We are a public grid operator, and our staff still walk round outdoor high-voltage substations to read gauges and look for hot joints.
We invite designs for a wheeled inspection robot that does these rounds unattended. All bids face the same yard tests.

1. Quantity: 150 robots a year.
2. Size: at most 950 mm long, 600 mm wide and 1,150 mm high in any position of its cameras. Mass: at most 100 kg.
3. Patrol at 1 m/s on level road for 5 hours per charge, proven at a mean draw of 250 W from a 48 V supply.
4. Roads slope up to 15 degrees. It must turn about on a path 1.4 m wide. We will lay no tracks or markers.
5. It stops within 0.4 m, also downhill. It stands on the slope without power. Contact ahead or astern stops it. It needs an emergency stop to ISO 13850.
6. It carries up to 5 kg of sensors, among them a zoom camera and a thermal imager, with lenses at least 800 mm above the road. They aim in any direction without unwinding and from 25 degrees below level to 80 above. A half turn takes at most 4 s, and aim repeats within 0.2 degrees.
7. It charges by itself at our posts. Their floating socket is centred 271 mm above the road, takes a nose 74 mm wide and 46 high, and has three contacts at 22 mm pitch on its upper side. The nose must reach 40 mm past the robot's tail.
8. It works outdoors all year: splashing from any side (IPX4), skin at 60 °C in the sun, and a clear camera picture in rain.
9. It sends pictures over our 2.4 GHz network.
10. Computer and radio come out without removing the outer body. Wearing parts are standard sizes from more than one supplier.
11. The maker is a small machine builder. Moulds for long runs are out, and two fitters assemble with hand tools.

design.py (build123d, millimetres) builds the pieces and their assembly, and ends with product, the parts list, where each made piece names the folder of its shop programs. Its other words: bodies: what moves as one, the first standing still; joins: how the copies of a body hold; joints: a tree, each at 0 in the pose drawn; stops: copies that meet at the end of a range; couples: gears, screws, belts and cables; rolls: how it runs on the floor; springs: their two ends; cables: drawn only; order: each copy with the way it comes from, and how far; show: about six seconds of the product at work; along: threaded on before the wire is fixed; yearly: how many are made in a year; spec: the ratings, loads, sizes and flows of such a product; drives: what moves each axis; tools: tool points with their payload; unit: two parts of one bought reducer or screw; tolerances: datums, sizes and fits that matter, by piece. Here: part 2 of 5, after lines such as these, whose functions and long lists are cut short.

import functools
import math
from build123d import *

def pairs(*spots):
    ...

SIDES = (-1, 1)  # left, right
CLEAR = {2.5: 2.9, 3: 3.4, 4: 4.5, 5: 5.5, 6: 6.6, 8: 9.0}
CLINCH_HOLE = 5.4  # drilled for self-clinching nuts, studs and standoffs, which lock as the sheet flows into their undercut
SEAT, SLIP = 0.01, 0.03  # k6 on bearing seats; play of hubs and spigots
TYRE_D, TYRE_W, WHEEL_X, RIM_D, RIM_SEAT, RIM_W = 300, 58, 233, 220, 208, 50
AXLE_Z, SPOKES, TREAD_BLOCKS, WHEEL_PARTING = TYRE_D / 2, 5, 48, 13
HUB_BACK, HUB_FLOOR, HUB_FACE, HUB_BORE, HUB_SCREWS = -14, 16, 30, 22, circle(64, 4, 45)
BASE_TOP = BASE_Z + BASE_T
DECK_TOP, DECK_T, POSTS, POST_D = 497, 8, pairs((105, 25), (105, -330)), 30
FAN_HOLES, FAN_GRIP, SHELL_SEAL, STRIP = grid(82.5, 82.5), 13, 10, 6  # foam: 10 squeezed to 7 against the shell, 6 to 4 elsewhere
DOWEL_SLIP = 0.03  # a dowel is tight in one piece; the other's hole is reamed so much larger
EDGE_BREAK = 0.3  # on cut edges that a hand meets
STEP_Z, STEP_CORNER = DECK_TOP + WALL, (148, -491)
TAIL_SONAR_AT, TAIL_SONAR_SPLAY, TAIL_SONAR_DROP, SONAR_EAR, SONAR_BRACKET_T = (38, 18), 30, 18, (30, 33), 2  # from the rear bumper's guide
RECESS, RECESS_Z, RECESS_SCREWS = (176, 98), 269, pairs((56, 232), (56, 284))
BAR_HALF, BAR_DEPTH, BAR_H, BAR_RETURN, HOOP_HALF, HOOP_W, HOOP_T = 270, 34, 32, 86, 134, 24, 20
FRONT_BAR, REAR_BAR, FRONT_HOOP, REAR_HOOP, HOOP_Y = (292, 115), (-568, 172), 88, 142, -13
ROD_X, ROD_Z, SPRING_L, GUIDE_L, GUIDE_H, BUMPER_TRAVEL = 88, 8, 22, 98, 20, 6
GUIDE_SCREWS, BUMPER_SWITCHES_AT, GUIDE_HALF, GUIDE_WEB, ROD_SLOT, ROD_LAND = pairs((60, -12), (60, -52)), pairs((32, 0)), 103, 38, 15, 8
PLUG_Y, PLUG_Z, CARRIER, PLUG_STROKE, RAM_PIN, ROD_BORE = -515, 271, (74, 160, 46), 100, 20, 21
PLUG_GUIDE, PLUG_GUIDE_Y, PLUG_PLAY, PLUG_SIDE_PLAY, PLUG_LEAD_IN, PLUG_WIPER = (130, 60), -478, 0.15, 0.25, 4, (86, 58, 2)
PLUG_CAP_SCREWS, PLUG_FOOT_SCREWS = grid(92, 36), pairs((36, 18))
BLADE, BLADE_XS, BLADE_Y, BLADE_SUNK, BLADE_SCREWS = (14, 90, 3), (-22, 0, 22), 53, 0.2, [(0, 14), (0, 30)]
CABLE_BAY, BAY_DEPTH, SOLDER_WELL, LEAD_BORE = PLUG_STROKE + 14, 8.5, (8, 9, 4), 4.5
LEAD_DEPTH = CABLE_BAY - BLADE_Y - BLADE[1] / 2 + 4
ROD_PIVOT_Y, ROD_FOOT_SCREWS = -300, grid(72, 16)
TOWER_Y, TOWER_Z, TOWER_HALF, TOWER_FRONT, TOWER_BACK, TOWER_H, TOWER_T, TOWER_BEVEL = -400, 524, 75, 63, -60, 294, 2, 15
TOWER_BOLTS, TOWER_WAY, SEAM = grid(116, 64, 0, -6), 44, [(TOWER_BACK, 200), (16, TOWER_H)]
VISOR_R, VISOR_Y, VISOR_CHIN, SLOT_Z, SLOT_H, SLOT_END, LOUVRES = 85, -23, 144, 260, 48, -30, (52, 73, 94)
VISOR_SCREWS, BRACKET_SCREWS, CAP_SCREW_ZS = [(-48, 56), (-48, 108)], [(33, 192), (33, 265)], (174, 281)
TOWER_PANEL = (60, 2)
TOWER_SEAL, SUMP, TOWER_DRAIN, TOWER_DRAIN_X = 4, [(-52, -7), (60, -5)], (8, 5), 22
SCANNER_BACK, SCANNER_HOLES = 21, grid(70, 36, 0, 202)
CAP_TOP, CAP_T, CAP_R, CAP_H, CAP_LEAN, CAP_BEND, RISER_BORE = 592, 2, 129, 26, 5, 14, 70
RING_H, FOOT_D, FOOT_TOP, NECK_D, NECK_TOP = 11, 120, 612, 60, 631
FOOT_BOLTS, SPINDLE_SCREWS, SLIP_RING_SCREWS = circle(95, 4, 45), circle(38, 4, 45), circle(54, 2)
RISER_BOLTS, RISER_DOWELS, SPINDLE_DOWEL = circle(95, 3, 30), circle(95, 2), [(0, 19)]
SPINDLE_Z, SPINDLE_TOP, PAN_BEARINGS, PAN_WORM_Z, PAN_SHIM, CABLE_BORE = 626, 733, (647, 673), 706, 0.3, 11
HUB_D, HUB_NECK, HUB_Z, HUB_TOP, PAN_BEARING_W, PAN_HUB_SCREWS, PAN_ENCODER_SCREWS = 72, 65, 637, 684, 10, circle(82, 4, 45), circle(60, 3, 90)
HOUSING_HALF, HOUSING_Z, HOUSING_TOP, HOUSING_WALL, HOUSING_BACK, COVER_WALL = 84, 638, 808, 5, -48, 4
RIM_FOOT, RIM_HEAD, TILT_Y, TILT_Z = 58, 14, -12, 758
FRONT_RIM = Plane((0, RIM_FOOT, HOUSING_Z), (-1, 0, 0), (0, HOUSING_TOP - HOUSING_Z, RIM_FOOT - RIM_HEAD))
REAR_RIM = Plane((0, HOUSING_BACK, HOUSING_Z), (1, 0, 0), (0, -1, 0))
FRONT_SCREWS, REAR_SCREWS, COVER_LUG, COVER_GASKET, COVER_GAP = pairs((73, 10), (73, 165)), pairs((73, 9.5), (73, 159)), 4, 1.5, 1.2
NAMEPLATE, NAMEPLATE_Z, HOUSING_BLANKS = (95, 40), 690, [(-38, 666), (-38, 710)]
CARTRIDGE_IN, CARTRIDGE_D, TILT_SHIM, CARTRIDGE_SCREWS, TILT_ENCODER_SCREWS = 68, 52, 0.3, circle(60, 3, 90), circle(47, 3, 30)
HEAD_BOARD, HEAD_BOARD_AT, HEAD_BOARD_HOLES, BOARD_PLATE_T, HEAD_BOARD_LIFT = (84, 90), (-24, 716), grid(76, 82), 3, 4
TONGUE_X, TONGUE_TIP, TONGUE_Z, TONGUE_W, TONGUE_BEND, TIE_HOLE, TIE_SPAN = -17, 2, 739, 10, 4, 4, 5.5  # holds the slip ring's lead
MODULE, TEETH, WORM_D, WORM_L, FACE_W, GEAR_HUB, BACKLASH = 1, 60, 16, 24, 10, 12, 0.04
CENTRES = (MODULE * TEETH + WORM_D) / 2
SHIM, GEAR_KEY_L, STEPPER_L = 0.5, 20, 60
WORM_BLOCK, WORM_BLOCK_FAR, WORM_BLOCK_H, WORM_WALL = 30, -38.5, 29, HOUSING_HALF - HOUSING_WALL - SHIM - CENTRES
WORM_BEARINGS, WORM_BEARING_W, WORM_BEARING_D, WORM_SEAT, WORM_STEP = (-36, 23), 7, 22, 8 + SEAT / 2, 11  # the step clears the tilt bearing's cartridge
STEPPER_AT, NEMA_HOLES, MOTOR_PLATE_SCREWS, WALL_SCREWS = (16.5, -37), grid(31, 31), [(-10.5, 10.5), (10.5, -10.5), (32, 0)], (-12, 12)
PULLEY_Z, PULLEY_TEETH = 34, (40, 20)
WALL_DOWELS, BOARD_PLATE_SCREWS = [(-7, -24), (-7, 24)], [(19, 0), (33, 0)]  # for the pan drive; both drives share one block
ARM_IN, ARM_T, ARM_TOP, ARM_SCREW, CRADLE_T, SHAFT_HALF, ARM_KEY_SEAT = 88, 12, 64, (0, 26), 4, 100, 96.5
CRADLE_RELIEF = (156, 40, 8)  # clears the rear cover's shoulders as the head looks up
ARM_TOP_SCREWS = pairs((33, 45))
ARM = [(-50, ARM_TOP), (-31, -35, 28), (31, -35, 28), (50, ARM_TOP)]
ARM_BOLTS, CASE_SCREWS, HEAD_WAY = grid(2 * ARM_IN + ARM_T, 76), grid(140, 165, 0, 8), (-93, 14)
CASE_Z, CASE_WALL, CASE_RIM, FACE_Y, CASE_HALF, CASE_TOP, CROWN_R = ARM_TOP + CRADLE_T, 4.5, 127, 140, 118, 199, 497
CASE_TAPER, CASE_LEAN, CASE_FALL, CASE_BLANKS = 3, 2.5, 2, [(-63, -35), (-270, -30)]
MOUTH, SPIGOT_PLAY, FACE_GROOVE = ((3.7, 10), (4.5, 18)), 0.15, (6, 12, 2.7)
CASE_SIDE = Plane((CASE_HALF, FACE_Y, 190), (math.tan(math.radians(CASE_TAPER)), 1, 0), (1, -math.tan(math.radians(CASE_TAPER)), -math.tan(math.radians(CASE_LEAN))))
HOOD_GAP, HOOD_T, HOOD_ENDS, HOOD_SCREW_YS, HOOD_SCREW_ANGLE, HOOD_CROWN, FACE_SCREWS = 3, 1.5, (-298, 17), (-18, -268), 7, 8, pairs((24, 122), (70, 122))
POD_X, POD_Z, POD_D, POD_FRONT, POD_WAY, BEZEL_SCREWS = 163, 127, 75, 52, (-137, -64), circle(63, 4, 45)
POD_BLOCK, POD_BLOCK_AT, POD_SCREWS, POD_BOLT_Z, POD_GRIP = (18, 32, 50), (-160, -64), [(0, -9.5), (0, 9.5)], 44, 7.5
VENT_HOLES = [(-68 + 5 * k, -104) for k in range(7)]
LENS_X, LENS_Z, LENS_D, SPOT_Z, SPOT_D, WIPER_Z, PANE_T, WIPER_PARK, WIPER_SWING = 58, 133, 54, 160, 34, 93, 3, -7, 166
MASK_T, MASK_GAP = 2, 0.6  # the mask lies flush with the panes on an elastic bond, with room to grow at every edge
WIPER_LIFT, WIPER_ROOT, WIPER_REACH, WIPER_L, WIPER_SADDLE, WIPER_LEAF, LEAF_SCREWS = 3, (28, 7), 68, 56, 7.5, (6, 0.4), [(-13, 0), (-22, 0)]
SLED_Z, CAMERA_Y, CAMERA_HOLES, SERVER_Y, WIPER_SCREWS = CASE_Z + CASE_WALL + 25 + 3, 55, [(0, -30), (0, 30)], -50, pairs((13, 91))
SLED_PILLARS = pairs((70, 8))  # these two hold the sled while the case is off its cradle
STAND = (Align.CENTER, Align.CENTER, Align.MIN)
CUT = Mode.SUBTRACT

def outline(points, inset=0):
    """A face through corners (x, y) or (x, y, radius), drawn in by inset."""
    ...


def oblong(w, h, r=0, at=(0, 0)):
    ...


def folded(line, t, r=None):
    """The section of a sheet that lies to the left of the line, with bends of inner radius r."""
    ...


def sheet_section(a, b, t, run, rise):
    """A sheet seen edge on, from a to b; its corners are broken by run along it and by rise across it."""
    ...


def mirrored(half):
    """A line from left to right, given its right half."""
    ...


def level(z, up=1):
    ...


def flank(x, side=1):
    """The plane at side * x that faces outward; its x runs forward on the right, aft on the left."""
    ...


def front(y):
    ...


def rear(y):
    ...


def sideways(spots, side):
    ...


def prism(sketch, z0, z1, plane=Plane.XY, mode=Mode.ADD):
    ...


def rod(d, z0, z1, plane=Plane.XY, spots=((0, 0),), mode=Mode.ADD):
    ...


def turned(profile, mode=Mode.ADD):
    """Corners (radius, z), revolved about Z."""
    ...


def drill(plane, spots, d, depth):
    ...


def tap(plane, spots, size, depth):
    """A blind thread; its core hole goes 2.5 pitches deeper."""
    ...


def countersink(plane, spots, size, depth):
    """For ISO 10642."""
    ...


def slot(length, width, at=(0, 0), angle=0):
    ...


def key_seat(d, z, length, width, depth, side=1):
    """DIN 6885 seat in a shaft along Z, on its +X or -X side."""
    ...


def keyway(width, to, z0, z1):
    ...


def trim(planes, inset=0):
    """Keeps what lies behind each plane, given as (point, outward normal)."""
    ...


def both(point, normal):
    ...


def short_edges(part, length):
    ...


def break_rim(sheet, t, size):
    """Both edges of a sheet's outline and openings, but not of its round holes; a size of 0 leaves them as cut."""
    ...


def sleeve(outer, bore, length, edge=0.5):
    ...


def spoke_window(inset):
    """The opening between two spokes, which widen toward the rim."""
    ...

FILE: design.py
def spoke_flute():
    """The sunk middle of a spoke's face, which leaves a bead along both edges."""
    with BuildPart() as flute:
        prism(outline([(46, 27), (47.5, 23.8), (70, 19.8, 80), (92, 16.9), (94, 20), (94, 27)]), -20, 20, Plane.XZ)
        trim([((42, side * 9, 15), (-0.13, side, -0.23)) for side in SIDES])
    return flute.part


def wheel_casting(stock=0):
    """Rim, dished spokes and hub; with stock, as it leaves the sand. It parts through the spokes."""
    w, s = RIM_W / 2, stock
    rim = [(RIM_D / 2 + s, w + s), (RIM_D / 2 + 1.2 * s, WHEEL_PARTING), (RIM_SEAT / 2 + 1.4 * s, WHEEL_PARTING), (RIM_SEAT / 2 + s, -w - s)] if s else [
        (RIM_D / 2 - 1.5, w), (RIM_D / 2, w - 1.5), (RIM_D / 2, w - 6), (RIM_SEAT / 2, w - 6), (RIM_SEAT / 2, 2 - w), (RIM_SEAT / 2 - 1, -w)]
    with BuildPart() as wheel:
        turned([(0, HUB_BACK - s), (23.5, HUB_BACK - s), (25, 4, 4), (39, 12, 4), (98, 8, 4), (99.2, -w - s), *rim[::-1], (100.4, w + s), (99.6, 17, 3),
                (70, 21, 80), (41.5, 26, 3), (41, HUB_FACE + s), (0, HUB_FACE + s)])
        window = loft([level(z) * spoke_window(inset) for z, inset in ((-6, 0.5), (WHEEL_PARTING, 1), (36, 0))], ruled=True, mode=Mode.PRIVATE)
        with PolarLocations(0, SPOKES):
            add(window, mode=CUT)
        with PolarLocations(0, SPOKES, 180 / SPOKES):
            add(spoke_flute(), mode=CUT)
    return wheel.part


def make_wheel():
    with BuildPart() as wheel:
        add(wheel_casting())
        r = HUB_BORE / 2
        turned([(0, HUB_BACK), (r + 0.5, HUB_BACK), (r, HUB_BACK + 0.5), (r, HUB_FLOOR), (21, HUB_FLOOR), (21, HUB_FACE), (0, HUB_FACE)], CUT)
        keyway(6, r + 2.8, HUB_BACK, HUB_FLOOR)
        tap(level(HUB_FACE), HUB_SCREWS, 4, 9)
    return wheel.part


def make_end_washer():
    return sleeve(36, 8.5, 4)


def make_hub_cap():
    with BuildPart() as cap:
        turned([(0, 0), (41, 0), (41, 3), (39, 5), (0, 5)])
        countersink(level(5), HUB_SCREWS, 4, 5)
    return cap.part


# ---------------------------------------------------------------- bumpers and charging plug


def hoop_screws():
    return pairs((HOOP_HALF - HOOP_W / 2, HOOP_Y))


def bar_pockets():
    """Hollows in the bar's underside."""
    return [oblong(length, BAR_DEPTH - 12, 7, (x, -BAR_DEPTH / 2)) for x, length in ((0, 130), *pairs((194, 116)))]


def make_bumper_bar():
    with BuildPart() as bar:
        prism(outline(mirrored([(BAR_HALF - 14, -BAR_DEPTH, 18), (BAR_HALF - 14, -BAR_RETURN, 4), (BAR_HALF, -BAR_RETURN, 6), (BAR_HALF, 0, 14)])), 0, BAR_H)
        fillet(bar.faces().sort_by(Axis.Z)[-1].edges(), 3)
        extrude(bar_pockets(), BAR_H - 6, mode=CUT)
        chamfer(bar.faces().sort_by(Axis.Z)[0].edges(), EDGE_BREAK)
        drill(level(0, -1), hoop_screws(), CLEAR[6], BAR_H)
        drill(level(0, -1), hoop_screws(), 11, 12)
        tap(rear(-BAR_DEPTH), pairs((ROD_X, ROD_Z)), 8, 15)
    return bar.part


def hoop(height):
    """Lies flat; it stands on its edge y = 0."""
    inner = HOOP_HALF - HOOP_W
    with BuildPart() as part:
        prism(outline(mirrored([(inner, height - HOOP_W + 2, 7), (inner, 0), (HOOP_HALF, 0), (HOOP_HALF, height, 16)])), -HOOP_T / 2, HOOP_T / 2)
        fillet([e for e in part.faces().filter_by(Plane.XY).edges() if e.center().Y > 1], 3)
        tap(Plane.XZ, [(x, 0) for x, _ in hoop_screws()], 6, 17)
    return part.part


def make_front_hoop():
    return hoop(FRONT_HOOP)


def make_rear_hoop():
    return hoop(REAR_HOOP)


def rod_slots():
    return [slot(ROD_SLOT, 10.1, at) for at in pairs((ROD_X, 0))]


def guide_windows():
    """Between the two lands on which each rod runs."""
    return [oblong(ROD_SLOT, GUIDE_L - 2 * ROD_LAND, 4.5, at) for at in pairs((ROD_X, -GUIDE_L / 2))]


def make_bumper_guide():
    """z = 0 is on the rods, and two noses stop the bar. The lands lie so far apart that a push on a hoop's top rail doesn't jam the rods;
    the front ones are slots, which let a bar that is hit at a corner cock."""
    h, nose, arm = GUIDE_H / 2, SPRING_L - BUMPER_TRAVEL, 2 * ROD_X - GUIDE_HALF + 3
    with BuildPart() as guide:
        prism(outline(mirrored([(44, -GUIDE_WEB, 5), (44, -62, 3), (arm, -62, 5), (arm, -GUIDE_L, 2), (GUIDE_HALF, -GUIDE_L, 2), (GUIDE_HALF, 0)])), -h, h)
        for side in SIDES:
            prism(outline([(side * x, *rest) for x, *rest in ((42, 0), (48, 0, 4.5), (48, nose, 2), (74, nose, 2), (74, 0, 4.5), (80, 0), (80, -1), (42, -1))]), 4 - h, h)
        extrude([level(-h) * face for face in guide_windows()], GUIDE_H, mode=CUT)
        extrude([front(0) * face for face in rod_slots()], -ROD_LAND - 5, mode=CUT)
        drill(rear(-GUIDE_L), pairs((ROD_X, 0)), 10.2, ROD_LAND + 5)
        drill(front(0), BUMPER_SWITCHES_AT, 8, GUIDE_WEB)
        drill(level(h), GUIDE_SCREWS, CLEAR[6], GUIDE_H)
    return guide.part


def tail_sonar_seat(side):
    """On the outer face of one of the bracket's ears."""
    splay = math.radians(side * TAIL_SONAR_SPLAY)
    return Plane((side * TAIL_SONAR_AT[0], TAIL_SONAR_AT[1], -TAIL_SONAR_DROP), (-math.cos(splay), math.sin(splay), 0), (math.sin(splay), math.cos(splay), 0))


def make_sonar_bracket():
    """Lies under the rear bumper's guide, z = 0, and takes its four screws; y points aft."""
    (w, h), t = SONAR_EAR, SONAR_BRACKET_T
    with BuildPart() as bracket:
        prism(oblong(140, 60, 8, (0, -32)), -t, 0)
        for side in SIDES:
            seat = tail_sonar_seat(side)
            prism(folded([(0, -h), (0, 0), (-36, 0)], t), -w / 2, w / 2, Plane((*tuple(seat.origin)[:2], 0), seat.z_dir, -seat.x_dir))
            drill(seat, [(0, 0)], 18.3, t)
        drill(Plane.XY, GUIDE_SCREWS, CLEAR[6], t)
    return bracket.part


def make_bumper_spring():
    with BuildPart() as spring:
        rod(13, 0, SPRING_L)
        rod(10.6, 0, SPRING_L, mode=CUT)
    return spring.part


def plug_guide_height():
    return PLUG_Z + CARRIER[2] / 2 + PLUG_PLAY - BASE_TOP


def make_plug_guide():
    top, (w, length) = plug_guide_height(), PLUG_GUIDE
    with BuildPart() as guide:
        prism(oblong(w, length), 0, top)
        prism(oblong(CARRIER[0] + 2 * PLUG_SIDE_PLAY, length), top - CARRIER[2] - 2 * PLUG_PLAY, top, mode=CUT)
        tap(level(top), PLUG_CAP_SCREWS, 4, 12)
        tap(level(0, -1), PLUG_FOOT_SCREWS, 6, 17)
        tap(rear(-length / 2), [(x, z - BASE_TOP) for x, z in RECESS_SCREWS], 4, 11)
        drill(flank(w / 2), [(PLUG_Y + RAM_PIN - PLUG_GUIDE_Y, PLUG_Z - BASE_TOP)], 8, 30)
    return guide.part


def make_plug_guide_cap():  # an insulator, as it lies over the blades
    with BuildPart() as cap:
        prism(oblong(104, PLUG_GUIDE[1] - 4, 4), 0, 5)
        drill(level(5), PLUG_CAP_SCREWS, CLEAR[4], 5)
    return cap.part


def blade_screws():
    return [(x, BLADE_Y + y) for x in BLADE_XS for _, y in BLADE_SCREWS]


def blade_seat():
    return CARRIER[2] / 2 - BLADE_SUNK - BLADE[2]


def lead_seats():
    """Where the cable's three cores leave its bay, each toward the underside of a blade."""
    return front(CABLE_BAY), [(-x, blade_seat() - 1.5) for x in BLADE_XS]


def cable_bay():
    return oblong(CARRIER[0] - 14, 80, 5, (0, CABLE_BAY + 40))


def blade_seats():
    return [oblong(BLADE[0] + 0.4, BLADE[1] + 0.4, 3.5, (x, BLADE_Y)) for x in BLADE_XS]


def solder_wells():
    return [oblong(*SOLDER_WELL[:2], 3.5, (x, BLADE_Y + (BLADE[1] - SOLDER_WELL[1]) / 2 - 1)) for x in BLADE_XS]


def make_plug_carrier():
    """All that passes the wiper is closed: the push rod lies in a blind bore,
    each blade covers the well of its own solder joint, and at both ends of the stroke the lip lies on a plain land."""
    w, length, h = CARRIER
    with BuildPart() as carrier:
        prism(oblong(w, length, 0, (0, length / 2)), -h / 2, h / 2)
        chamfer(carrier.faces().sort_by(Axis.Y)[0].edges(), PLUG_LEAD_IN)
        drill(front(length), [(0, 0)], ROD_BORE, length - RAM_PIN + 9)
        prism(cable_bay(), h / 2 - BAY_DEPTH, h / 2, mode=CUT)
        extrude([level(blade_seat()) * seat for seat in blade_seats()], h, mode=CUT)
        extrude([level(blade_seat()) * well for well in solder_wells()], -SOLDER_WELL[2], mode=CUT)
        drill(*lead_seats(), LEAD_BORE, LEAD_DEPTH)
        tap(level(blade_seat()), blade_screws(), 3, 5.8)
        drill(flank(w / 2), [(RAM_PIN, 0)], 6, w)
    return carrier.part


def make_contact_blade():  # its screws lie behind the track of the dock's sprung contacts
    with BuildPart() as blade:
        prism(oblong(*BLADE[:2], 3.5), 0, BLADE[2])
        countersink(level(BLADE[2]), BLADE_SCREWS, 3, BLADE[2])
    return blade.part


def make_rod_bracket():
    z = PLUG_Z - BASE_TOP
    with BuildPart() as bracket:
        prism(folded([(20, z + 12), (20, 0), (46, 0)], 3), -15, 15, Plane.XZ)
        fillet([e for e in short_edges(bracket, 3) if e.center().Z > z], 10)
        drill(flank(23), [(0, z)], 6.2, 3)
        drill(level(3), ROD_FOOT_SCREWS[1::2], CLEAR[5], 3)
    return bracket.part


# ---------------------------------------------------------------- scanner tower


def tower_line():
    return mirrored([(TOWER_HALF - TOWER_BEVEL, TOWER_FRONT), (TOWER_HALF, TOWER_FRONT - TOWER_BEVEL), (TOWER_HALF, TOWER_BACK)])


def bevel(side):
    """The outer face of one of the column's front corners."""
    return Plane((side * (TOWER_HALF - TOWER_BEVEL / 2), TOWER_FRONT - TOWER_BEVEL / 2, 0), (-1, side, 0), (side, 1, 0))


def make_tower_foot():
    """Rain that comes in by the scanner's slot runs into a sump, and out aft under the visor; bolts and grommet stand above it on pads."""
    low, (back, deep), (w, h) = STEP_Z + TOWER_SEAL - TOWER_Z, SUMP[0], TOWER_DRAIN
    with BuildPart() as foot:
        loft([level(low) * oblong(186, 154, 6), level(6) * oblong(174, 144, 5)])
        chamfer(foot.faces().sort_by(Axis.Z)[-1].edges(), 3)
        prism(oblong(2 * TOWER_HALF + 0.8, 2 * TOWER_FRONT + 0.8), 0, 6, mode=CUT)
        prism(outline([(back, 0), *SUMP, (SUMP[1][0], 0)]), 3 - TOWER_HALF, TOWER_HALF - 3, Plane.YZ, CUT)
        extrude([rear(back + 1) * oblong(w, h, 1, (side * TOWER_DRAIN_X, deep + h / 2 - 0.5)) for side in SIDES], 30, mode=CUT)
        rod(20, low, 0, spots=TOWER_BOLTS)
        rod(TOWER_WAY + 10, low, 0)
        drill(Plane.XY, TOWER_BOLTS, 12.4, -low)
        drill(Plane.XY, [(0, 0)], TOWER_WAY, -low)
    return foot.part


def make_tower_gasket():  # 6 foam, squeezed to 4, which takes up the scatter of the shell's wall; it hugs the sleeves
    with BuildPart() as gasket:
        prism(oblong(172, 140, 5), 0, STRIP)
        drill(level(STRIP), TOWER_BOLTS, 11.5, STRIP)
        drill(level(STRIP), [(0, 0)], TOWER_WAY, STRIP)
    return gasket.part


def make_tower_sleeve():  # stands the tower on the deck, through foot and shell
    return sleeve(12, 6.5, TOWER_Z - DECK_TOP)


def make_tower_column():
    with BuildPart() as column:
        prism(folded(tower_line()[::-1], TOWER_T), 2 * TOWER_T, TOWER_H)
        prism(outline([*SEAM, (TOWER_BACK, TOWER_H)]), -TOWER_HALF, TOWER_HALF, Plane.YZ, CUT)
        tab = prism(folded([(TOWER_HALF - 27, 0), (TOWER_HALF, 0), (TOWER_HALF, 10)], TOWER_T), -38, 50, Plane.XZ)
        mirror(tab, Plane.YZ)
        drill(level(TOWER_T), TOWER_BOLTS, CLEAR[6], TOWER_T)
        drill(flank(TOWER_HALF), VISOR_SCREWS, 3.2, 2 * TOWER_HALF)
        drill(flank(TOWER_HALF), BRACKET_SCREWS, CLEAR[5], 2 * TOWER_HALF)
        for side in SIDES:
            drill(bevel(side), [(0, z) for z in CAP_SCREW_ZS], 3.8, TOWER_T)
    return column.part


def make_tower_panel():
    """The raised strip up the column's front."""
    with BuildPart() as panel:
        prism(oblong(TOWER_PANEL[0], TOWER_H - 7, 1, (0, (TOWER_H + 6.6) / 2)), 0, TOWER_PANEL[1])
    return panel.part


def make_scanner_bracket():
    half = TOWER_HALF - TOWER_T
    with BuildPart() as bracket:
        prism(folded(mirrored([(half, SCANNER_BACK), (half, SCANNER_BACK + 22)]), 2), 174, 278)
        drill(flank(half), BRACKET_SCREWS, 6.4, 2 * half)
        drill(front(SCANNER_BACK + 2), SCANNER_HOLES, CLEAR[5], 2)
    return bracket.part


def visor_bulge(inset, z0, z1):
    with BuildPart() as bulge:
        rod(2 * (VISOR_R - inset), z0, z1, spots=[(0, VISOR_Y)])
        trim([*both((TOWER_HALF, 0, 0), (1, 0, 0)), ((0, TOWER_BACK - 3, VISOR_CHIN), (0, -1, -1))], inset)
        trim([((0, TOWER_BACK + inset, 0), (0, 1, 0))])
    return bulge.part


def bow_groove(section):
    """Corners (radius, z), cut round the scanner's bow."""
    revolve(Pos(0, VISOR_Y - 0.2) * Rot(0, 0, 215) * (Plane.XZ * outline(section)), Axis((0, VISOR_Y - 0.2, 0), (0, 0, 1)), 110, mode=CUT)


def make_visor():
    """The tower's back: a louvred panel, and above it the bow with the scanner's slot."""
    back = TOWER_BACK - 3
    cheek = [(TOWER_BACK - 1, SEAM[0][1] - 0.8), (SEAM[1][0] - 0.4, TOWER_H), (TOWER_BACK - 1, TOWER_H)]
    with BuildPart() as visor:
        prism(oblong(2 * TOWER_HALF, 2.8, 0, (0, back + 1.4)), 0, TOWER_H)
        prism(oblong(68, 8, 0, (0, back + 6)), 0, VISOR_CHIN - 6)
        add(Pos(0, -0.2) * visor_bulge(0, VISOR_CHIN, TOWER_H))
        for side in SIDES:
            prism(outline(cheek), side * (TOWER_HALF - 1.5) - 1.5, side * (TOWER_HALF - 1.5) + 1.5, Plane.YZ)
            prism(outline([(TOWER_BACK - 1, 16), (-40, 38), (-40, 130), (TOWER_BACK - 1, 140)]), side * 69 - 4, side * 69 + 4, Plane.YZ)
            drill(flank(TOWER_HALF - TOWER_T, side), sideways(VISOR_SCREWS, side), 2.3, 8)
        add(visor_bulge(3, VISOR_CHIN, TOWER_H), mode=CUT)
        prism(slot(200, SLOT_H, (SLOT_END - 100, SLOT_Z)), -80, 80, Plane.YZ, CUT)
        for z in (200, 218):
            bow_groove([(VISOR_R - 1, z - 1), (VISOR_R + 1, z - 2), (VISOR_R + 1, z + 3), (VISOR_R - 1, z + 1)])
        prism(outline([(back, 6), (back + 6, 8), (back + 6, 126), (back, 132)]), -30, 30, Plane.YZ, CUT)
        for z in LOUVRES:
            prism(outline([(back + 7, z - 7), (back + 1, z), (back + 7, z + 5)]), -31, 31, Plane.YZ)
        drill(Plane((0, back - 24, VISOR_CHIN + 24), (1, 0, 0), (0, -1, -1)).offset(1), [(0, 0)], 10, 6)  # drain and breather
    return visor.part


def make_tower_cap():
    """Closes the tower; its two legs reach down inside the column's corners."""
    with BuildPart() as cap:
        prism(outline(tower_line()), 0, 17)
        add(Pos(0, -0.2, -TOWER_H) * visor_bulge(0, TOWER_H, TOWER_H + 17))
        prism(oblong(2 * TOWER_HALF, 2, 0, (0, TOWER_BACK)), 0, 17)
        chamfer(cap.faces().sort_by(Axis.Z)[-1].edges(), 4)
        bow_groove([(VISOR_R - 1.5, 0), (VISOR_R + 1, 0), (VISOR_R + 1, 2.5)])
        prism(outline([(TOWER_FRONT, 0), (TOWER_FRONT + TOWER_PANEL[1], 0), (TOWER_FRONT + TOWER_PANEL[1], 11), (TOWER_FRONT, 13)]), -TOWER_PANEL[0] / 2, TOWER_PANEL[0] / 2, Plane.YZ)
        for side in SIDES:
            inside = bevel(side).offset(-TOWER_T)
            prism(oblong(12, TOWER_H - 162, 0, (0, 82 - TOWER_H / 2)), -10, 0, inside)
            drill(inside, [(0, z - TOWER_H) for z in CAP_SCREW_ZS], 2.8, 10)
    return cap.part


# ---------------------------------------------------------------- pedestal and pan axis; z is the height above the ground


def make_pedestal_cap():
    """Spun, open side up."""
    with BuildPart() as cap:
        revolve(Plane.XZ * folded([(RISER_BORE / 2, 0), (CAP_R - CAP_LEAN, 0), (CAP_R, CAP_H)], CAP_T, CAP_BEND), Axis.Z)
        drill(level(CAP_T), FOOT_BOLTS, CLEAR[8], CAP_T)
        drill(level(CAP_T), RISER_DOWELS, CLEAR[6], CAP_T)
    return cap.part


def make_red_ring():
    """Seals the cap to the shell, with a tab at the front."""
    with BuildPart() as ring:
        turned([(121, 0), (132.5, 0, 1), (130.5, RING_H, 1), (121, RING_H)])
        tab = turned([(131, 3), (134, -5), (137, -18), (139, -18), (135.5, -3)], Mode.PRIVATE)
        add(tab & prism(outline([(-17, 4), (0, -20, 5), (17, 4)]), 100, 150, front(0), Mode.PRIVATE))
    return ring.part


def make_pan_foot():
    r, neck = FOOT_D / 2, NECK_D / 2
    with BuildPart() as foot:
        turned([(11.5, CAP_TOP), (r + 4, CAP_TOP), (r + 4, CAP_TOP + 1), (r, CAP_TOP + 4, 6), (r, FOOT_TOP - 1), (r - 1, FOOT_TOP), (neck, FOOT_TOP, 2), (neck, NECK_TOP - 0.5), (neck - 0.5, NECK_TOP),
                (25.5, NECK_TOP), (25, NECK_TOP - 0.5), (25, SPINDLE_Z), (11.5, SPINDLE_Z)])
        under = level(CAP_TOP, -1)
        drill(under, FOOT_BOLTS, CLEAR[8], FOOT_TOP - CAP_TOP)
        drill(under, SPINDLE_SCREWS, CLEAR[5], SPINDLE_Z - CAP_TOP)
        drill(under, SPINDLE_SCREWS, 9.5, FOOT_TOP - CAP_TOP - 2)
        tap(under, SLIP_RING_SCREWS, 3, 8)
        drill(under, RISER_DOWELS, 6 + DOWEL_SLIP, 10)
        drill(level(SPINDLE_Z), SPINDLE_DOWEL, 4, 8)
    return foot.part


def pan_wheel_z():
    return PAN_WORM_Z - FACE_W / 2


def make_spindle():  # seats for two 6907, M20 x 1 at the top
    low, top, nut = PAN_BEARINGS[0], PAN_BEARINGS[1] + PAN_BEARING_W - 1, pan_wheel_z() + FACE_W + GEAR_HUB
    collar, seat, neck, bore = (50 - SLIP) / 2, (35 + SEAT) / 2, (20 - SLIP) / 2, CABLE_BORE / 2
    with BuildPart() as spindle:
        turned([(11.5, SPINDLE_Z), (collar - 0.5, SPINDLE_Z), (collar, SPINDLE_Z + 0.5), (collar, low - 3), (collar - 1, low - 2), (20.5, low - 2), (20.5, low), (seat, low),
                (seat, top - 1), (seat - 1, top), (neck, top), (neck, nut - 2), (9.2, nut - 2), (9.2, nut), (10, nut), (10, SPINDLE_TOP - 0.8), (9.2, SPINDLE_TOP),
                (bore, SPINDLE_TOP), (bore, SPINDLE_Z + 16), (11.5, SPINDLE_Z + 16)])
        key_seat(20, pan_wheel_z() + GEAR_KEY_L / 2, GEAR_KEY_L, 6, 2.5)
        tap(level(SPINDLE_Z, -1), SPINDLE_SCREWS, 5, 11)
        drill(level(SPINDLE_Z, -1), SPINDLE_DOWEL, 4 + DOWEL_SLIP, 6)
    return spindle.part


def make_pan_spacer():  # between the inner rings, so that the nut clamps wheel and encoder solid and not through the balls
    return sleeve(41, 35.1, PAN_BEARINGS[1] - PAN_BEARINGS[0] - PAN_BEARING_W)


def make_pan_hub():  # H7 seats for two 6907, whose outer rings are bonded in, and for a 50 x 62 x 7 lip seal
    r, neck, seat, low, high = (HUB_D - SLIP) / 2, HUB_NECK / 2, 27.5 + SEAT, PAN_BEARINGS[0] + PAN_BEARING_W, PAN_BEARINGS[1]
    with BuildPart() as hub:
        turned([(31.5, HUB_Z - 4), (46, HUB_Z - 4), (46, HUB_Z), (r, HUB_Z), (r, HUB_Z + 7.5), (r - 0.5, HUB_Z + 8), (neck, HUB_Z + 8), (neck, HUB_TOP - 0.4), (neck - 0.4, HUB_TOP),
                (seat + 0.4, HUB_TOP), (seat, HUB_TOP - 0.4), (seat, high), (25.5, high), (25.5, low), (seat, low), (seat, HUB_Z + 4.5), (seat + 0.5, HUB_Z + 4),
                (31, HUB_Z + 4), (31, HUB_Z - 3.5)])
        countersink(level(HUB_Z - 4, -1), PAN_HUB_SCREWS, 4, 4)
        tap(level(HUB_TOP), PAN_ENCODER_SCREWS, 2.5, 6)
    return hub.part


def housing_section():
    """Roof and floor draw in 1 degree from the parting on the centre plane."""
    return [(0, HOUSING_Z), (HOUSING_HALF, HOUSING_Z + 1.5, 12), (HOUSING_HALF, HOUSING_TOP - 1.5, 12), (0, HOUSING_TOP), (-HOUSING_HALF, HOUSING_TOP - 1.5, 12), (-HOUSING_HALF, HOUSING_Z + 1.5, 12)]


def housing_room():
    """The corners stay full for the covers' screws."""
    x, low, high = HOUSING_HALF - HOUSING_WALL, HOUSING_Z + 7, HOUSING_TOP - HOUSING_WALL
    return mirrored([(64, low, 3), (68, low + 5.5, 3), (x, low + 5.5, 3), (x, high - 13, 3), (68, high - 13, 3), (64, high, 3)])


def motor_bay():
    """Between the screws' corners the floor is cored out to an even wall, which leaves 3 round the pan motor."""
    x, low = HOUSING_HALF - HOUSING_WALL, HOUSING_Z + 7
    return prism(outline(mirrored([(x, low, 7), (x, low + 20)])), -37, 34, Plane.XZ, Mode.PRIVATE)


def worm_frames():
    """Pan and tilt worm in the housing."""
    return (Plane((-CENTRES, 0, PAN_WORM_Z), (-1, 0, 0), (0, 1, 0)), Plane((CENTRES, TILT_Y, TILT_Z - CENTRES), (1, 0, 0), (0, -1, 0)))


def cartridge_frame(side):
    return Plane((0, TILT_Y, TILT_Z), (0, side, 0), (side, 0, 0))


def wall_face(frame, x):
    return Plane(frame.from_local_coords((x, 0, 0)), frame.z_dir, frame.x_dir)

def make_housing():
    with BuildPart() as housing:
        prism(outline(housing_section()), -RIM_FOOT, -HOUSING_BACK, Plane.XZ)
        rod(94, HUB_Z, HOUSING_Z + 3)
        prism(outline(housing_room()), -RIM_FOOT, -HOUSING_BACK, Plane.XZ, CUT)
        add(motor_bay(), mode=CUT)
        split(bisect_by=FRONT_RIM, keep=Keep.BOTTOM)
        drill(level(HUB_Z, -1), [(0, 0)], HUB_D, 9)
        drill(level(HUB_Z, -1), PAN_HUB_SCREWS, 4, 9)
        for side, frame in zip(SIDES, worm_frames()):
            wall = cartridge_frame(side).offset(HOUSING_HALF)
            drill(wall, [(0, 0)], CARTRIDGE_D, HOUSING_WALL)
            drill(wall, CARTRIDGE_SCREWS, 3, HOUSING_WALL)
            drill(wall_face(frame, HOUSING_HALF - CENTRES), [(z, 0) for z in WALL_SCREWS], 6, HOUSING_WALL)  # the block shifts 0.5 to set the tilt worm's mesh
        drill(wall_face(worm_frames()[0], HOUSING_HALF - CENTRES), [(z, -y) for y, z in WALL_DOWELS], 4, HOUSING_WALL)  # two dowels hold the pan worm level in its wheel's throat
        drill(flank(HOUSING_HALF), HOUSING_BLANKS, 3, HOUSING_WALL)  # ports for the leak test
        tap(FRONT_RIM, FRONT_SCREWS, 4, 9)
        tap(REAR_RIM, REAR_SCREWS, 4, 9)
    return housing.part


def cover_body(rim, planes, inset, below):
    """A faceted dome on a rim of the housing, in the rim's coordinates."""
    with BuildPart() as body:
        prism(oblong(260, 260, 0, (0, 88)), -12, 80)
        trim([(rim.to_local_coords(Vector(p)), rim.to_local_coords(rim.origin + Vector(n))) for p, n in planes], inset)
        fillet([e for e in body.edges() if e.center().Z > -11.9], 9 - inset)
        trim([((0, 0, -below), (0, 0, -1))])
    return body.part


def cover_room(rim, planes, screws, below=0):
    """The inside of a cover, less a lug for each screw."""
    with BuildPart() as room:
        add(cover_body(rim, planes, COVER_WALL, below))
        with Locations(*[(x + math.copysign(3, x), y + math.copysign(3, y - 80), -below) for x, y in screws]):
            Cone(12, 15, 60, align=STAND, mode=CUT)
    return room.part


def front_facets():
    return [((0, 66, 718), (0, 1, 0)), ((0, 66, 718), (0, 82, 30)), ((0, RIM_HEAD, HOUSING_TOP - 1), (0, 0.3, 1)),
            ((0, RIM_FOOT, HOUSING_Z + 1), (0, 0.35, -1)), *both((HOUSING_HALF, RIM_FOOT, HOUSING_Z), FRONT_RIM.z_dir * 0.15 + Vector(1, 0, 0))]


def rear_facets():
    return [((0, -73, 772), (0, -1, 0)), ((0, -73, 772), (0, -1, 0.5)), ((0, HOUSING_BACK, HOUSING_TOP - 1), (0, -0.9, 1)),
            ((0, HOUSING_BACK, HOUSING_Z + 1), (0, -0.1, -1)), *both((HOUSING_HALF, HOUSING_BACK, 0), (1, -0.15, 0))]


def cover_gasket(rim, screws):  # 1.5 silicone of 40 Shore A, squeezed to 1.2 at the screws; it follows the cover's bow between them
    on_rim = lambda corners, inset: outline([(x, (z - HOUSING_Z) / rim.y_dir.Z, *r) for x, z, *r in corners], inset)
    with BuildPart() as gasket:
        prism(on_rim(housing_section(), 0.5), 0, COVER_GASKET)
        prism(on_rim(housing_room(), 1), 0, COVER_GASKET, mode=CUT)
        drill(level(COVER_GASKET), screws, CLEAR[4], COVER_GASKET)
    return gasket.part


def make_front_gasket():
    return cover_gasket(FRONT_RIM, FRONT_SCREWS)


def make_rear_gasket():
    return cover_gasket(REAR_RIM, REAR_SCREWS)


def cover_holes(screws):
    drill(level(COVER_LUG), screws, CLEAR[4], COVER_LUG)
    rod(8.5, COVER_LUG, 60, spots=screws, mode=CUT)


def front_body(below=0):
    """With the raised pad for the nameplate."""
    (w, h), y = NAMEPLATE, front_facets()[0][0][1]
    with BuildPart() as body:
        add(cover_body(FRONT_RIM, front_facets(), 0, below))
        loft([Location(FRONT_RIM).inverse() * (front(y + rise) * oblong(w - 2 * rise, h - 2 * rise, 4 - rise, (0, NAMEPLATE_Z))) for rise in (-1, 1.5)])
    return body.part


def make_front_cover():
    with BuildPart() as part:
        add(front_body())
        add(cover_room(FRONT_RIM, front_facets(), FRONT_SCREWS), mode=CUT)
        cover_holes(FRONT_SCREWS)
    return part.part


def make_rear_cover():
    with BuildPart() as part:
        add(cover_body(REAR_RIM, rear_facets(), 0, 0))
        add(cover_room(REAR_RIM, rear_facets(), REAR_SCREWS), mode=CUT)
        cover_holes(REAR_SCREWS)
    return part.part


def head_board_screws():
    return [(HEAD_BOARD_AT[0] + x, HEAD_BOARD_AT[1] + y) for x, y in HEAD_BOARD_HOLES]


def board_plate_screws():
    return [(-CENTRES - x, PAN_WORM_Z + y) for x, y in BOARD_PLATE_SCREWS]


def make_board_plate():
    """Holds the head board on the end of the pan worm's block, its plugs toward the rear cover; y is the height above the ground.
    A tongue is folded forward out of its window; the slip ring's lead is tied to it, beside the spindle's mouth."""
    wall, tip = CENTRES + WORM_WALL - 0.5, WORM_BLOCK_FAR - TONGUE_TIP
    with BuildPart() as plate:
        prism(oblong(*[size + 4 for size in HEAD_BOARD], 5, HEAD_BOARD_AT), 0, BOARD_PLATE_T)
        prism(oblong(30, 20, 4, (15 - wall, PAN_WORM_Z)), 0, BOARD_PLATE_T)
        prism(oblong(50, 62, 8, (HEAD_BOARD_AT[0] + 6, HEAD_BOARD_AT[1])), 0, BOARD_PLATE_T, mode=CUT)
        prism(folded([(TONGUE_Z, tip), (TONGUE_Z, 0), (TONGUE_Z + 12, 0)], BOARD_PLATE_T, TONGUE_BEND), TONGUE_X - TONGUE_W / 2, TONGUE_X + TONGUE_W / 2, Plane.YZ)
        drill(front(TONGUE_Z), [(-TONGUE_X, tip + TIE_SPAN + 1.5)], TIE_HOLE, BOARD_PLATE_T)
        drill(level(BOARD_PLATE_T), board_plate_screws(), CLEAR[4], BOARD_PLATE_T)
        drill(level(BOARD_PLATE_T), head_board_screws(), CLINCH_HOLE, BOARD_PLATE_T)
    return plate.part


# ---------------------------------------------------------------- worm drives and tilt axis


def worm_blank(stock=0):  # seats for two 708 A and the shim that sets their preload; the chamfers blunt the thread's run-outs
    (far, near), w, seat, tip = WORM_BEARINGS, WORM_L / 2, WORM_SEAT / 2 + stock, WORM_D / 2 + MODULE
    with BuildPart() as blank:
        turned([(0, far), (3.6, far), (seat, far + 0.4 + stock), (seat, far + WORM_BEARING_W), (5.5, far + WORM_BEARING_W), (5.5, -w, 0.5), (tip - 2.5, -w), (tip, 2.5 - w), (tip, w - 2.5), (tip - 2.5, w),
                (5.5, w, 0.5), (5.5, near - SHIM), (seat, near - SHIM), (seat, near + WORM_BEARING_W + 1), (3.99, near + WORM_BEARING_W + 2), (3.99, PULLEY_Z + 15.6), (3.6, PULLEY_Z + 16), (0, PULLEY_Z + 16)])
    return blank.part


def make_worm():
    pitch, tip, root = math.pi * MODULE, WORM_D / 2 + MODULE, WORM_D / 2 - 1.25 * MODULE
    half = lambda r: pitch / 4 + (r - WORM_D / 2) * math.tan(math.radians(20))
    with BuildPart() as worm:
        add(worm_blank())
        gap = Plane.XZ * outline([(root, -half(root)), (tip + 0.3, -half(tip + 0.3)), (tip + 0.3, half(tip + 0.3)), (root, half(root))])
        one_turn = Solid.sweep(gap, Wire([Edge.make_helix(pitch, pitch, root)]), is_frenet=True)
        for k in range(-5, 5):
            add(Pos(0, 0, k * pitch) * one_turn, mode=CUT)
        prism(oblong(2, 10, 0, (4.5, 0)), PULLEY_Z, PULLEY_Z + 8, mode=CUT)  # flat for the pulley's set screw
    return worm.part


def tooth_gap(z):
    """The gap that the worm sweeps in the wheel, in a plane z off the middle."""
    pitch, r, flank_slope = math.pi * MODULE, MODULE * TEETH / 2, math.tan(math.radians(20))
    reach, flanks = math.sqrt((WORM_D / 2 + 1.55 * MODULE) ** 2 - z * z), []
    for side in SIDES:
        thread_at = lambda h: pitch * math.atan2(z, h) / math.tau + side * (pitch / 4 + BACKLASH / 2 - (math.hypot(h, z) - WORM_D / 2) * flank_slope)
        points = []
        for h in (reach + (WORM_D / 2 - 1.8 * MODULE - reach) * k / 4 for k in range(5)):
            touch = (WORM_D / 2 - h) * 0.002 / (thread_at(h + 0.001) - thread_at(h - 0.001))
            points.append(Vector(CENTRES - h, touch, z).rotate(Axis.Z, math.degrees((thread_at(h) - touch) / r)))
        flanks.append(points)
    a, b = flanks
    return Wire([Edge.make_spline(a), Edge.make_line(a[-1], b[-1]), Edge.make_spline(b[::-1]), Edge.make_line(b[0], a[0])])


def make_worm_wheel():
    """A stock wheel for this worm: throated, so that the flanks touch along lines."""
    r, top, w = MODULE * (TEETH + 3) / 2, FACE_W + GEAR_HUB, FACE_W / 2
    with BuildPart() as wheel:
        turned([(10.5, 0), (r - 1, 0), (r, 1), (r, FACE_W - 1), (r - 1, FACE_W), (20, FACE_W), (20, top - 0.5), (19.5, top), (10, top), (10, 0.5)])
        with Locations((0, 0, w)):
            Torus(CENTRES, WORM_D / 2 - MODULE, mode=CUT)
        gap = Pos(0, 0, w) * Solid.make_loft([tooth_gap(k * (w + 0.1) / 2) for k in range(-2, 3)])
        with PolarLocations(0, TEETH):
            add(gap, mode=CUT)
        keyway(6, 11.7, 0, top)
        drill(rear(-20), [(0, FACE_W + GEAR_HUB / 2)], 4, 11)
    return wheel.part


def worm_window():
    """As seen along y; the wheel reaches into it."""
    near, far = WORM_BEARINGS[1], WORM_BEARINGS[0] + WORM_BEARING_W
    return oblong(54, near - far, 5, (-11, (near + far) / 2))


def make_worm_block():  # seats for two 708 A, face to face
    h, seat = WORM_BLOCK_H / 2, WORM_BEARING_D / 2
    with BuildPart() as block:
        prism(outline([(-h, -h, 14), (WORM_WALL, -h), (WORM_WALL, WORM_STEP), (26, WORM_STEP, 9), (18, h), (-h, h, 3)]), WORM_BLOCK_FAR, WORM_BLOCK)
        prism(worm_window(), -h, h, Plane.XZ, CUT)
        turned([(0, WORM_BLOCK_FAR), (9, WORM_BLOCK_FAR), (9, WORM_BEARINGS[0]), (seat, WORM_BEARINGS[0]), (seat, WORM_BLOCK - 0.4), (seat + 0.4, WORM_BLOCK), (0, WORM_BLOCK)], CUT)
        drill(level(WORM_BLOCK), MOTOR_PLATE_SCREWS[:2], 4, WORM_BLOCK - WORM_BEARINGS[1] + 1)
        tap(level(WORM_BLOCK), MOTOR_PLATE_SCREWS[2:], 4, 9)
        tap(flank(WORM_WALL), [(0, z) for z in WALL_SCREWS], 5, 12)
        drill(flank(WORM_WALL), WALL_DOWELS, 4 + DOWEL_SLIP, 8)
        tap(level(WORM_BLOCK_FAR, -1), [(-x, y) for x, y in BOARD_PLATE_SCREWS], 4, 8.5)
    return block.part


def make_worm_shim():  # laminated stock, peeled in steps of 0.025 to set the pan worm's mesh
    with BuildPart() as shim:
        prism(oblong(2 * WORM_STEP, 2 * WORM_BLOCK - 2, 2), 0, SHIM)
        drill(level(SHIM), [(0, z) for z in WALL_SCREWS], CLEAR[5], SHIM)
        drill(level(SHIM), WALL_DOWELS, CLEAR[4], SHIM)
    return shim.part


def nema_screws():
    return [(STEPPER_AT[0] + x, STEPPER_AT[1] + y) for x, y in NEMA_HOLES]


def make_motor_plate():  # NEMA 17, slotted to tension the belt; a screw on each side of the worm's bearing takes the thrust
    (x, y), h = STEPPER_AT, WORM_BLOCK_H / 2 + 1.5
    with BuildPart() as plate:
        prism(outline([(-h, h, 3), (-h, -9, 8), (x - 21, -h - 2.5, 3), (x - 21, y - 20.5, 4), (x + 20.5, y - 20.5, 6), (x + 20.5, h, 3)]), 0, 3)
        drill(level(3), [(0, 0)], 16, 3)
        drill(level(3), [STEPPER_AT], 24, 3)
        drill(level(3), MOTOR_PLATE_SCREWS, CLEAR[4], 3)
        extrude([slot(4.6, CLEAR[3], spot, 90) for spot in nema_screws()], 3, mode=CUT)
    return plate.part


def tilt_wheel_x():
    """The wheel's flat face; its hub points to the left."""
    return CENTRES + FACE_W / 2


def tilt_key_x():
    return tilt_wheel_x() - (FACE_W + GEAR_HUB) / 2


def make_tilt_shaft():
    """Along z, which points to the right; the keys lie on +x, below. The cable enters by the slot and leaves at the left end."""
    shoulder, seat, end = tilt_wheel_x() - FACE_W - GEAR_HUB, (20 + SEAT) / 2, SHAFT_HALF
    with BuildPart() as shaft:
        turned([(CABLE_BORE / 2 + 1.5, -end), (seat - 0.6, -end), (seat, 0.6 - end), (seat, -CARTRIDGE_IN), (12, -CARTRIDGE_IN), (12.5, 0.5 - CARTRIDGE_IN), (12.5, shoulder),
                (seat, shoulder), (seat, end - 0.6), (seat - 0.6, end), (2, end), (0, end - 3.5), (0, -16), (CABLE_BORE / 2, -16), (CABLE_BORE / 2, 1.5 - end)])
        key_seat(20, tilt_key_x(), GEAR_KEY_L, 6, 2.5)
        for side in SIDES:
            key_seat(20, side * ARM_KEY_SEAT, 20, 6, 2.5)
        prism(slot(36, 9, (0, -36), 90), 0, 13, front(0), CUT)
    return shaft.part


def make_tilt_spacer():  # a shim behind it, chosen to suit the housing's measured width, sets the shaft's end play
    return sleeve(26, 20.1, CARTRIDGE_IN - TILT_SHIM - tilt_wheel_x())


def make_cartridge():  # seats for a 6004 and a 20 x 32 x 5 lip seal
    r, z, wall = (CARTRIDGE_D - SLIP) / 2, CARTRIDGE_IN, HOUSING_HALF
    with BuildPart() as cartridge:
        turned([(21.4, z), (r - 0.4, z), (r, z + 0.4), (r, wall), (34, wall), (34, wall + 3), (11, wall + 3), (11, z + 17.5), (16, z + 17.5), (16, z + 12), (21, z + 12), (21, z + 0.4)])
        countersink(level(wall + 3), CARTRIDGE_SCREWS, 3, 3)
        tap(level(z, -1), TILT_ENCODER_SCREWS, 2.5, 6)
    return cartridge.part


# ---------------------------------------------------------------- head


def arm_pocket():
    return outline(mirrored([(8, ARM_SCREW[1] + 8, 3), (8, 14, 7), (24, 14, 7), (24, ARM_TOP + 20)]))


def make_arm():
    """z runs outward from its inner face. The pocket takes the cable up into the case, and holds its plug."""
    with BuildPart() as arm:
        prism(outline(ARM), 0, ARM_T)
        prism(arm_pocket(), 2, ARM_T, mode=CUT)
        turned([(0, 0), (10.5, 0), (10, 0.5), (10, ARM_T), (0, ARM_T)], CUT)
        prism(oblong(6, 11.7, 0, (0, -5.85)), 0, ARM_T, mode=CUT)
        tap(level(ARM_T), [ARM_SCREW], 4, 8)
        tap(level(ARM_T), ARM_TOP_SCREWS, 3, 8)
        tap(front(ARM_TOP), [(y, ARM_T / 2) for x, y in ARM_BOLTS if x > 0], 4, 10)
        drill(rear(-35), [(0, 4.5)], 4, 24)
        drill(rear(-35), [(0, 4.5)], CLEAR[4], 14)
    return arm.part


def make_arm_cover():
    with BuildPart() as part:
        prism(outline(ARM), 0, 2)
        loft([level(2) * outline(ARM), level(13) * outline([(y, z - 6 * (z > 0), *r) for y, z, *r in ARM], 4)], ruled=True)
        prism(outline([(-26, 52, 4), (-18, -18, 12), (18, -18, 12), (26, 52, 4)]), 0, 10.5, mode=CUT)
        rod(11, 0, 11, spots=[ARM_SCREW])
        drill(level(13), [ARM_SCREW], CLEAR[4], 13)
        drill(level(13), [ARM_SCREW], 8, 5)
        drill(level(13), ARM_TOP_SCREWS, CLEAR[3], 13)
        drill(level(13), ARM_TOP_SCREWS, 6.2, 3)
        with Locations(*[(x, 50, -3) for x in (-21.8, 21.8)]):
            Box(4, 8, 14, align=STAND)
    return part.part


def make_cradle():
    with BuildPart() as cradle:
        prism(outline(mirrored([(78, 100, 8), (84, 54, 6), (100, 50, 2), (100, -50, 2), (84, -54, 6), (78, -84, 8)])), 0, CRADLE_T)
        prism(oblong(110, 120, 15, (0, 8)), 0, CRADLE_T, mode=CUT)
        prism(oblong(*CRADLE_RELIEF), 0, CRADLE_T, mode=CUT)
        prism(slot(40, 16, (HEAD_WAY[0] - 14, HEAD_WAY[1])), 0, CRADLE_T, mode=CUT)  # the case's lead is laid in with its plug on
        countersink(level(CRADLE_T), ARM_BOLTS, 4, CRADLE_T)
        countersink(level(0, -1), CASE_SCREWS, 4, CRADLE_T)
    return cradle.part


def case_section(y, inset=0):
    """Leaning sides under a crowned roof; it narrows and falls toward the back."""
    apex, r = CASE_TOP - (FACE_Y - y) * math.tan(math.radians(CASE_FALL)) - inset, CROWN_R - inset
    side = lambda z: CASE_HALF - inset - (FACE_Y - y) * math.tan(math.radians(CASE_TAPER)) - (190 - z) * math.tan(math.radians(CASE_LEAN))
    eaves = apex - r + math.sqrt(r * r - side(apex - 12) ** 2)
    floor, top = (side(CASE_Z + inset), CASE_Z + inset), (side(eaves), eaves)
    left = lambda p: (-p[0], p[1])
    face = Face(Wire([Edge.make_line(left(floor), floor), Edge.make_line(floor, top), Edge.make_three_point_arc(top, (0, apex), left(top)), Edge.make_line(left(top), left(floor))]))
    return face.fillet_2d(13 - inset, face.vertices())


@functools.cache
def case_body(inset=0, rim=CASE_RIM):
    with BuildPart() as body:
        loft([rear(y) * case_section(y, inset) for y in (rim, -170)], ruled=True)
        trim([((0, -156, 182), (0, -1, -0.11)), ((0, -146, 95), (0, -0.58, -0.81))], inset)
        fillet([e for e in body.edges() if e.bounding_box().max.Y < -90], 7 - inset)
    return body.part


def hood_frame():
    """On the crown of the hood's underside, above the face."""
    return Location((0, FACE_Y, CASE_TOP + HOOD_GAP), (CASE_FALL, 0, 0))


def hood_seats(rise=0):
    """The hood's four screws, square to its crown, in its coordinates."""
    r = CROWN_R + HOOD_GAP
    return [Pos(0, y, -r) * Rot(0, side * HOOD_SCREW_ANGLE, 0) * Pos(0, 0, r + rise) for y in HOOD_SCREW_YS for side in SIDES]


def case_side(side):
    return CASE_SIDE if side > 0 else Plane(*[Vector(-v.X, v.Y, v.Z) for v in (CASE_SIDE.origin, -CASE_SIDE.x_dir, CASE_SIDE.z_dir)])


def mouth(inset, depth):
    """A parallel section of the case's mouth, so far behind the rim."""
    return rear(CASE_RIM - depth) * case_section(CASE_RIM, inset)


def pod_screws():
    return [(POD_BLOCK_AT[0] + x, POD_BLOCK_AT[1] + y) for x, y in POD_SCREWS]


def make_camera_case():
    with BuildPart() as case:
        add(case_body())
        add(case_body(CASE_WALL, CASE_RIM - MOUTH[1][1] + 0.5), mode=CUT)
        for wall, depth in MOUTH:
            extrude(mouth(wall, depth), depth, dir=(0, 1, 0), mode=CUT)
        loft([mouth(MOUTH[1][0] - 0.6, MOUTH[0][1]), mouth(MOUTH[1][0], MOUTH[0][1] + 0.6)], mode=CUT)  # lead-in for the O-ring
        under = level(CASE_Z, -1)
        drill(under, CASE_SCREWS + FACE_SCREWS, CLEAR[4], CASE_WALL + 1)
        countersink(under, SLED_PILLARS, 4, CASE_WALL + 1)
        drill(level(CASE_Z + 8), [HEAD_WAY], 8, 9)
        for seat, d in zip(hood_seats(), (CLEAR[4], CLEAR[4], 4, 4)):
            drill(Plane(hood_frame() * seat), [(0, 0)], d, 10)
        for side in SIDES:
            for spots, d in ((pod_screws(), 5), ([POD_WAY], 8), (CASE_BLANKS, 3)):
                drill(case_side(side), sideways(spots, side), d, 6)
        drill(CASE_SIDE, VENT_HOLES, 2.5, 6)
    return case.part


def window_outline(inset=0):
    """Two lobes under one brow, with a tongue between them for the wiper."""
    return outline(mirrored([(8, WIPER_Z + 18, 10), (22, 89, 16), (95, 89, 32), (99, 158, 42), (46, 189, 120)]), inset)


def panes():
    return [*[((side * LENS_X, LENS_Z), LENS_D) for side in SIDES], ((0, SPOT_Z), SPOT_D)]


def face_room():
    return oblong(188, 96, 12, (0, 131))


def face_threads():
    """Blind, and outside the seal: two from above and four from below, as plane and spots."""
    here, spigot = Location(front(FACE_Y)).inverse(), MOUTH[0][0] + SPIGOT_PLAY
    roof = [(Plane(here * hood_frame() * seat), [(0, 0)]) for seat in hood_seats(0.2 - HOOD_GAP - spigot)[:2]]
    return roof + [(Plane(here * Location(level(CASE_Z + spigot, -1))), FACE_SCREWS)]


def make_face():
    """z = 0 is its front. It seats on the case's rim; its stepped spigot takes six screws and, behind them, an O-ring."""
    back, (root, start, width) = CASE_RIM - FACE_Y, FACE_GROOVE
    with BuildPart() as face:
        prism(case_section(CASE_RIM), back, 0)
        fillet(face.faces().sort_by(Axis.Z)[-1].edges(), 4)
        for (wall, depth), short in zip(MOUTH, (0.3, 1)):
            prism(case_section(CASE_RIM, wall + SPIGOT_PLAY), back - depth + short, back)
        prism(case_section(CASE_RIM) - case_section(CASE_RIM, root), back - start - width, back - start, mode=CUT)
        prism(face_room(), -40, -8, mode=CUT)
        prism(window_outline(), -PANE_T, 0, mode=CUT)
        for spot, d in panes():
            drill(Plane.XY, [spot], d - 4, 9)
        drill(Plane.XY, [(0, WIPER_Z)], 5.5, 9)
        drill(level(-8, -1), [(0, WIPER_Z)], 7.5, 1.9)  # O-ring 5 x 1.5
        tap(level(-8, -1), WIPER_SCREWS, 3, 4.6)
        for plane, spots in face_threads():
            tap(plane, spots, 4, 7)
    return face.part


def make_face_gasket():  # a 2 cord as it lies in its groove; the case's bore squeezes it to 1.5
    path = case_section(CASE_RIM, FACE_GROOVE[0] - 1).outer_wire()
    with BuildPart() as gasket:
        sweep(Face(Wire.make_circle(1, Plane(path @ 0, z_dir=path % 0))), path)
    return gasket.part


def mask_layer(z0, z1):
    with BuildPart() as layer:
        prism(window_outline(MASK_GAP), z0, z1)
        for spot, d in panes():
            drill(Plane.XY, [spot], d + 2 * MASK_GAP, PANE_T)
    return layer.part


def make_window_mask():
    return mask_layer(-MASK_T, 0)


def make_mask_tape():  # double-sided closed-cell acrylic foam; it shears as the mask grows on the face
    return mask_layer(-PANE_T, -MASK_T)


def make_wiper_arm():
    """The root that sits on the shaft; a leaf spring carries the blade."""
    length, t = WIPER_ROOT
    with BuildPart() as arm:
        prism(outline([(6.5, -6.5, 6), (6.5, 6.5, 6), (-8, 6.5, 5), (-16, 3.5, 8), (-length, 3.5, 2), (-length, -3.5, 2), (-16, -3.5, 8), (-8, -6.5, 5)]), 0, t)
        drill(level(t), [(0, 0)], 5, t)
        drill(level(t), LEAF_SCREWS, 2.5, t)
        drill(flank(6.5), [(0, t / 2)], 3, 6.5)
    return arm.part


def make_wiper_leaf(broken=WIPER_LEAF[1] / 4):
    """z = 0 is on the glass."""
    (w, t), top = WIPER_LEAF, WIPER_LIFT + WIPER_ROOT[1]
    line = [(-WIPER_REACH - 6, WIPER_SADDLE), (7 - WIPER_REACH, WIPER_SADDLE), (-WIPER_ROOT[0] - 2, top), (LEAF_SCREWS[0][0] + 4, top)]
    with BuildPart() as leaf:
        prism(folded(line, t, 5 * t), -w / 2, w / 2, Plane.XZ)
        break_rim(leaf, t, broken)
        drill(level(top + t), [*LEAF_SCREWS, (-WIPER_REACH, 0)], 2.7, top)
    return leaf.part


def make_hood(broken=EDGE_BREAK):
    """A rolled crown between two flats, whose edges are rolled down into skirts that deepen toward the front."""
    r, (back, tip), crown = CROWN_R + HOOD_GAP, HOOD_ENDS, HOOD_CROWN
    flat, start, end = Plane(Pos(0, 0, -r) * Rot(0, crown, 0) * Pos(0, 0, r)), Vector(22.5, back), Vector(39, tip)
    edge = Plane(flat.from_local_coords(start), flat.from_local_coords(end - start) - flat.origin, flat.z_dir)
    length, bend = (end - start).length, Axis(edge.from_local_coords((0, 0, -12)), edge.x_dir)
    section = Plane.YZ * sheet_section(back, tip, HOOD_T, broken * (tip - back) / length, broken)
    with BuildPart() as skirt:
        prism(outline([(0, 0), (0, -2), (length - 42, -20, 20), (length, -2), (length, 0)]), 0, HOOD_T)
        if broken:
            chamfer([e for e in skirt.faces().filter_by(Plane.XY).edges() if e.center().Y < -0.5], broken)
    with BuildPart() as hood:
        extrude(flat * section, end.X + 1, dir=flat.x_dir)
        trim([(edge.origin, -edge.y_dir)])
        revolve(section, Axis((0, 0, -r), (0, 1, 0)), crown)
        revolve(edge * Plane.XZ.location * sheet_section(0, length, HOOD_T, broken, broken), bend, 80)
        add(Location(edge) * Pos(0, 0, -12) * Rot(80, 0, 0) * Pos(0, 0, 12) * skirt.part)
        mirror(about=Plane.YZ)
        for seat in hood_seats(HOOD_T + 0.5):
            drill(Plane(seat), [(0, 0)], CLEAR[4], HOOD_T + 1)
    return hood.part


def make_pod_block():  # screwed to the case from outside; the pod slips over it and is bolted through its mouth
    w, h, length = POD_BLOCK
    with BuildPart() as block:
        prism(oblong(w, h), 0, length)
        drill(level(length), POD_SCREWS, CLEAR[5], length)
        drill(level(length), POD_SCREWS, 9.5, length - POD_GRIP)
        drill(flank(w / 2), [(0, POD_BOLT_Z)], 5, w)
    return block.part


def pod_bolt_seat(side):
    wall = case_side(side)
    return Plane(wall.from_local_coords((side * (POD_BLOCK_AT[0] + POD_BLOCK[0] / 2 + POD_GRIP), POD_BLOCK_AT[1], POD_BOLT_Z)), wall.z_dir, side * wall.x_dir)
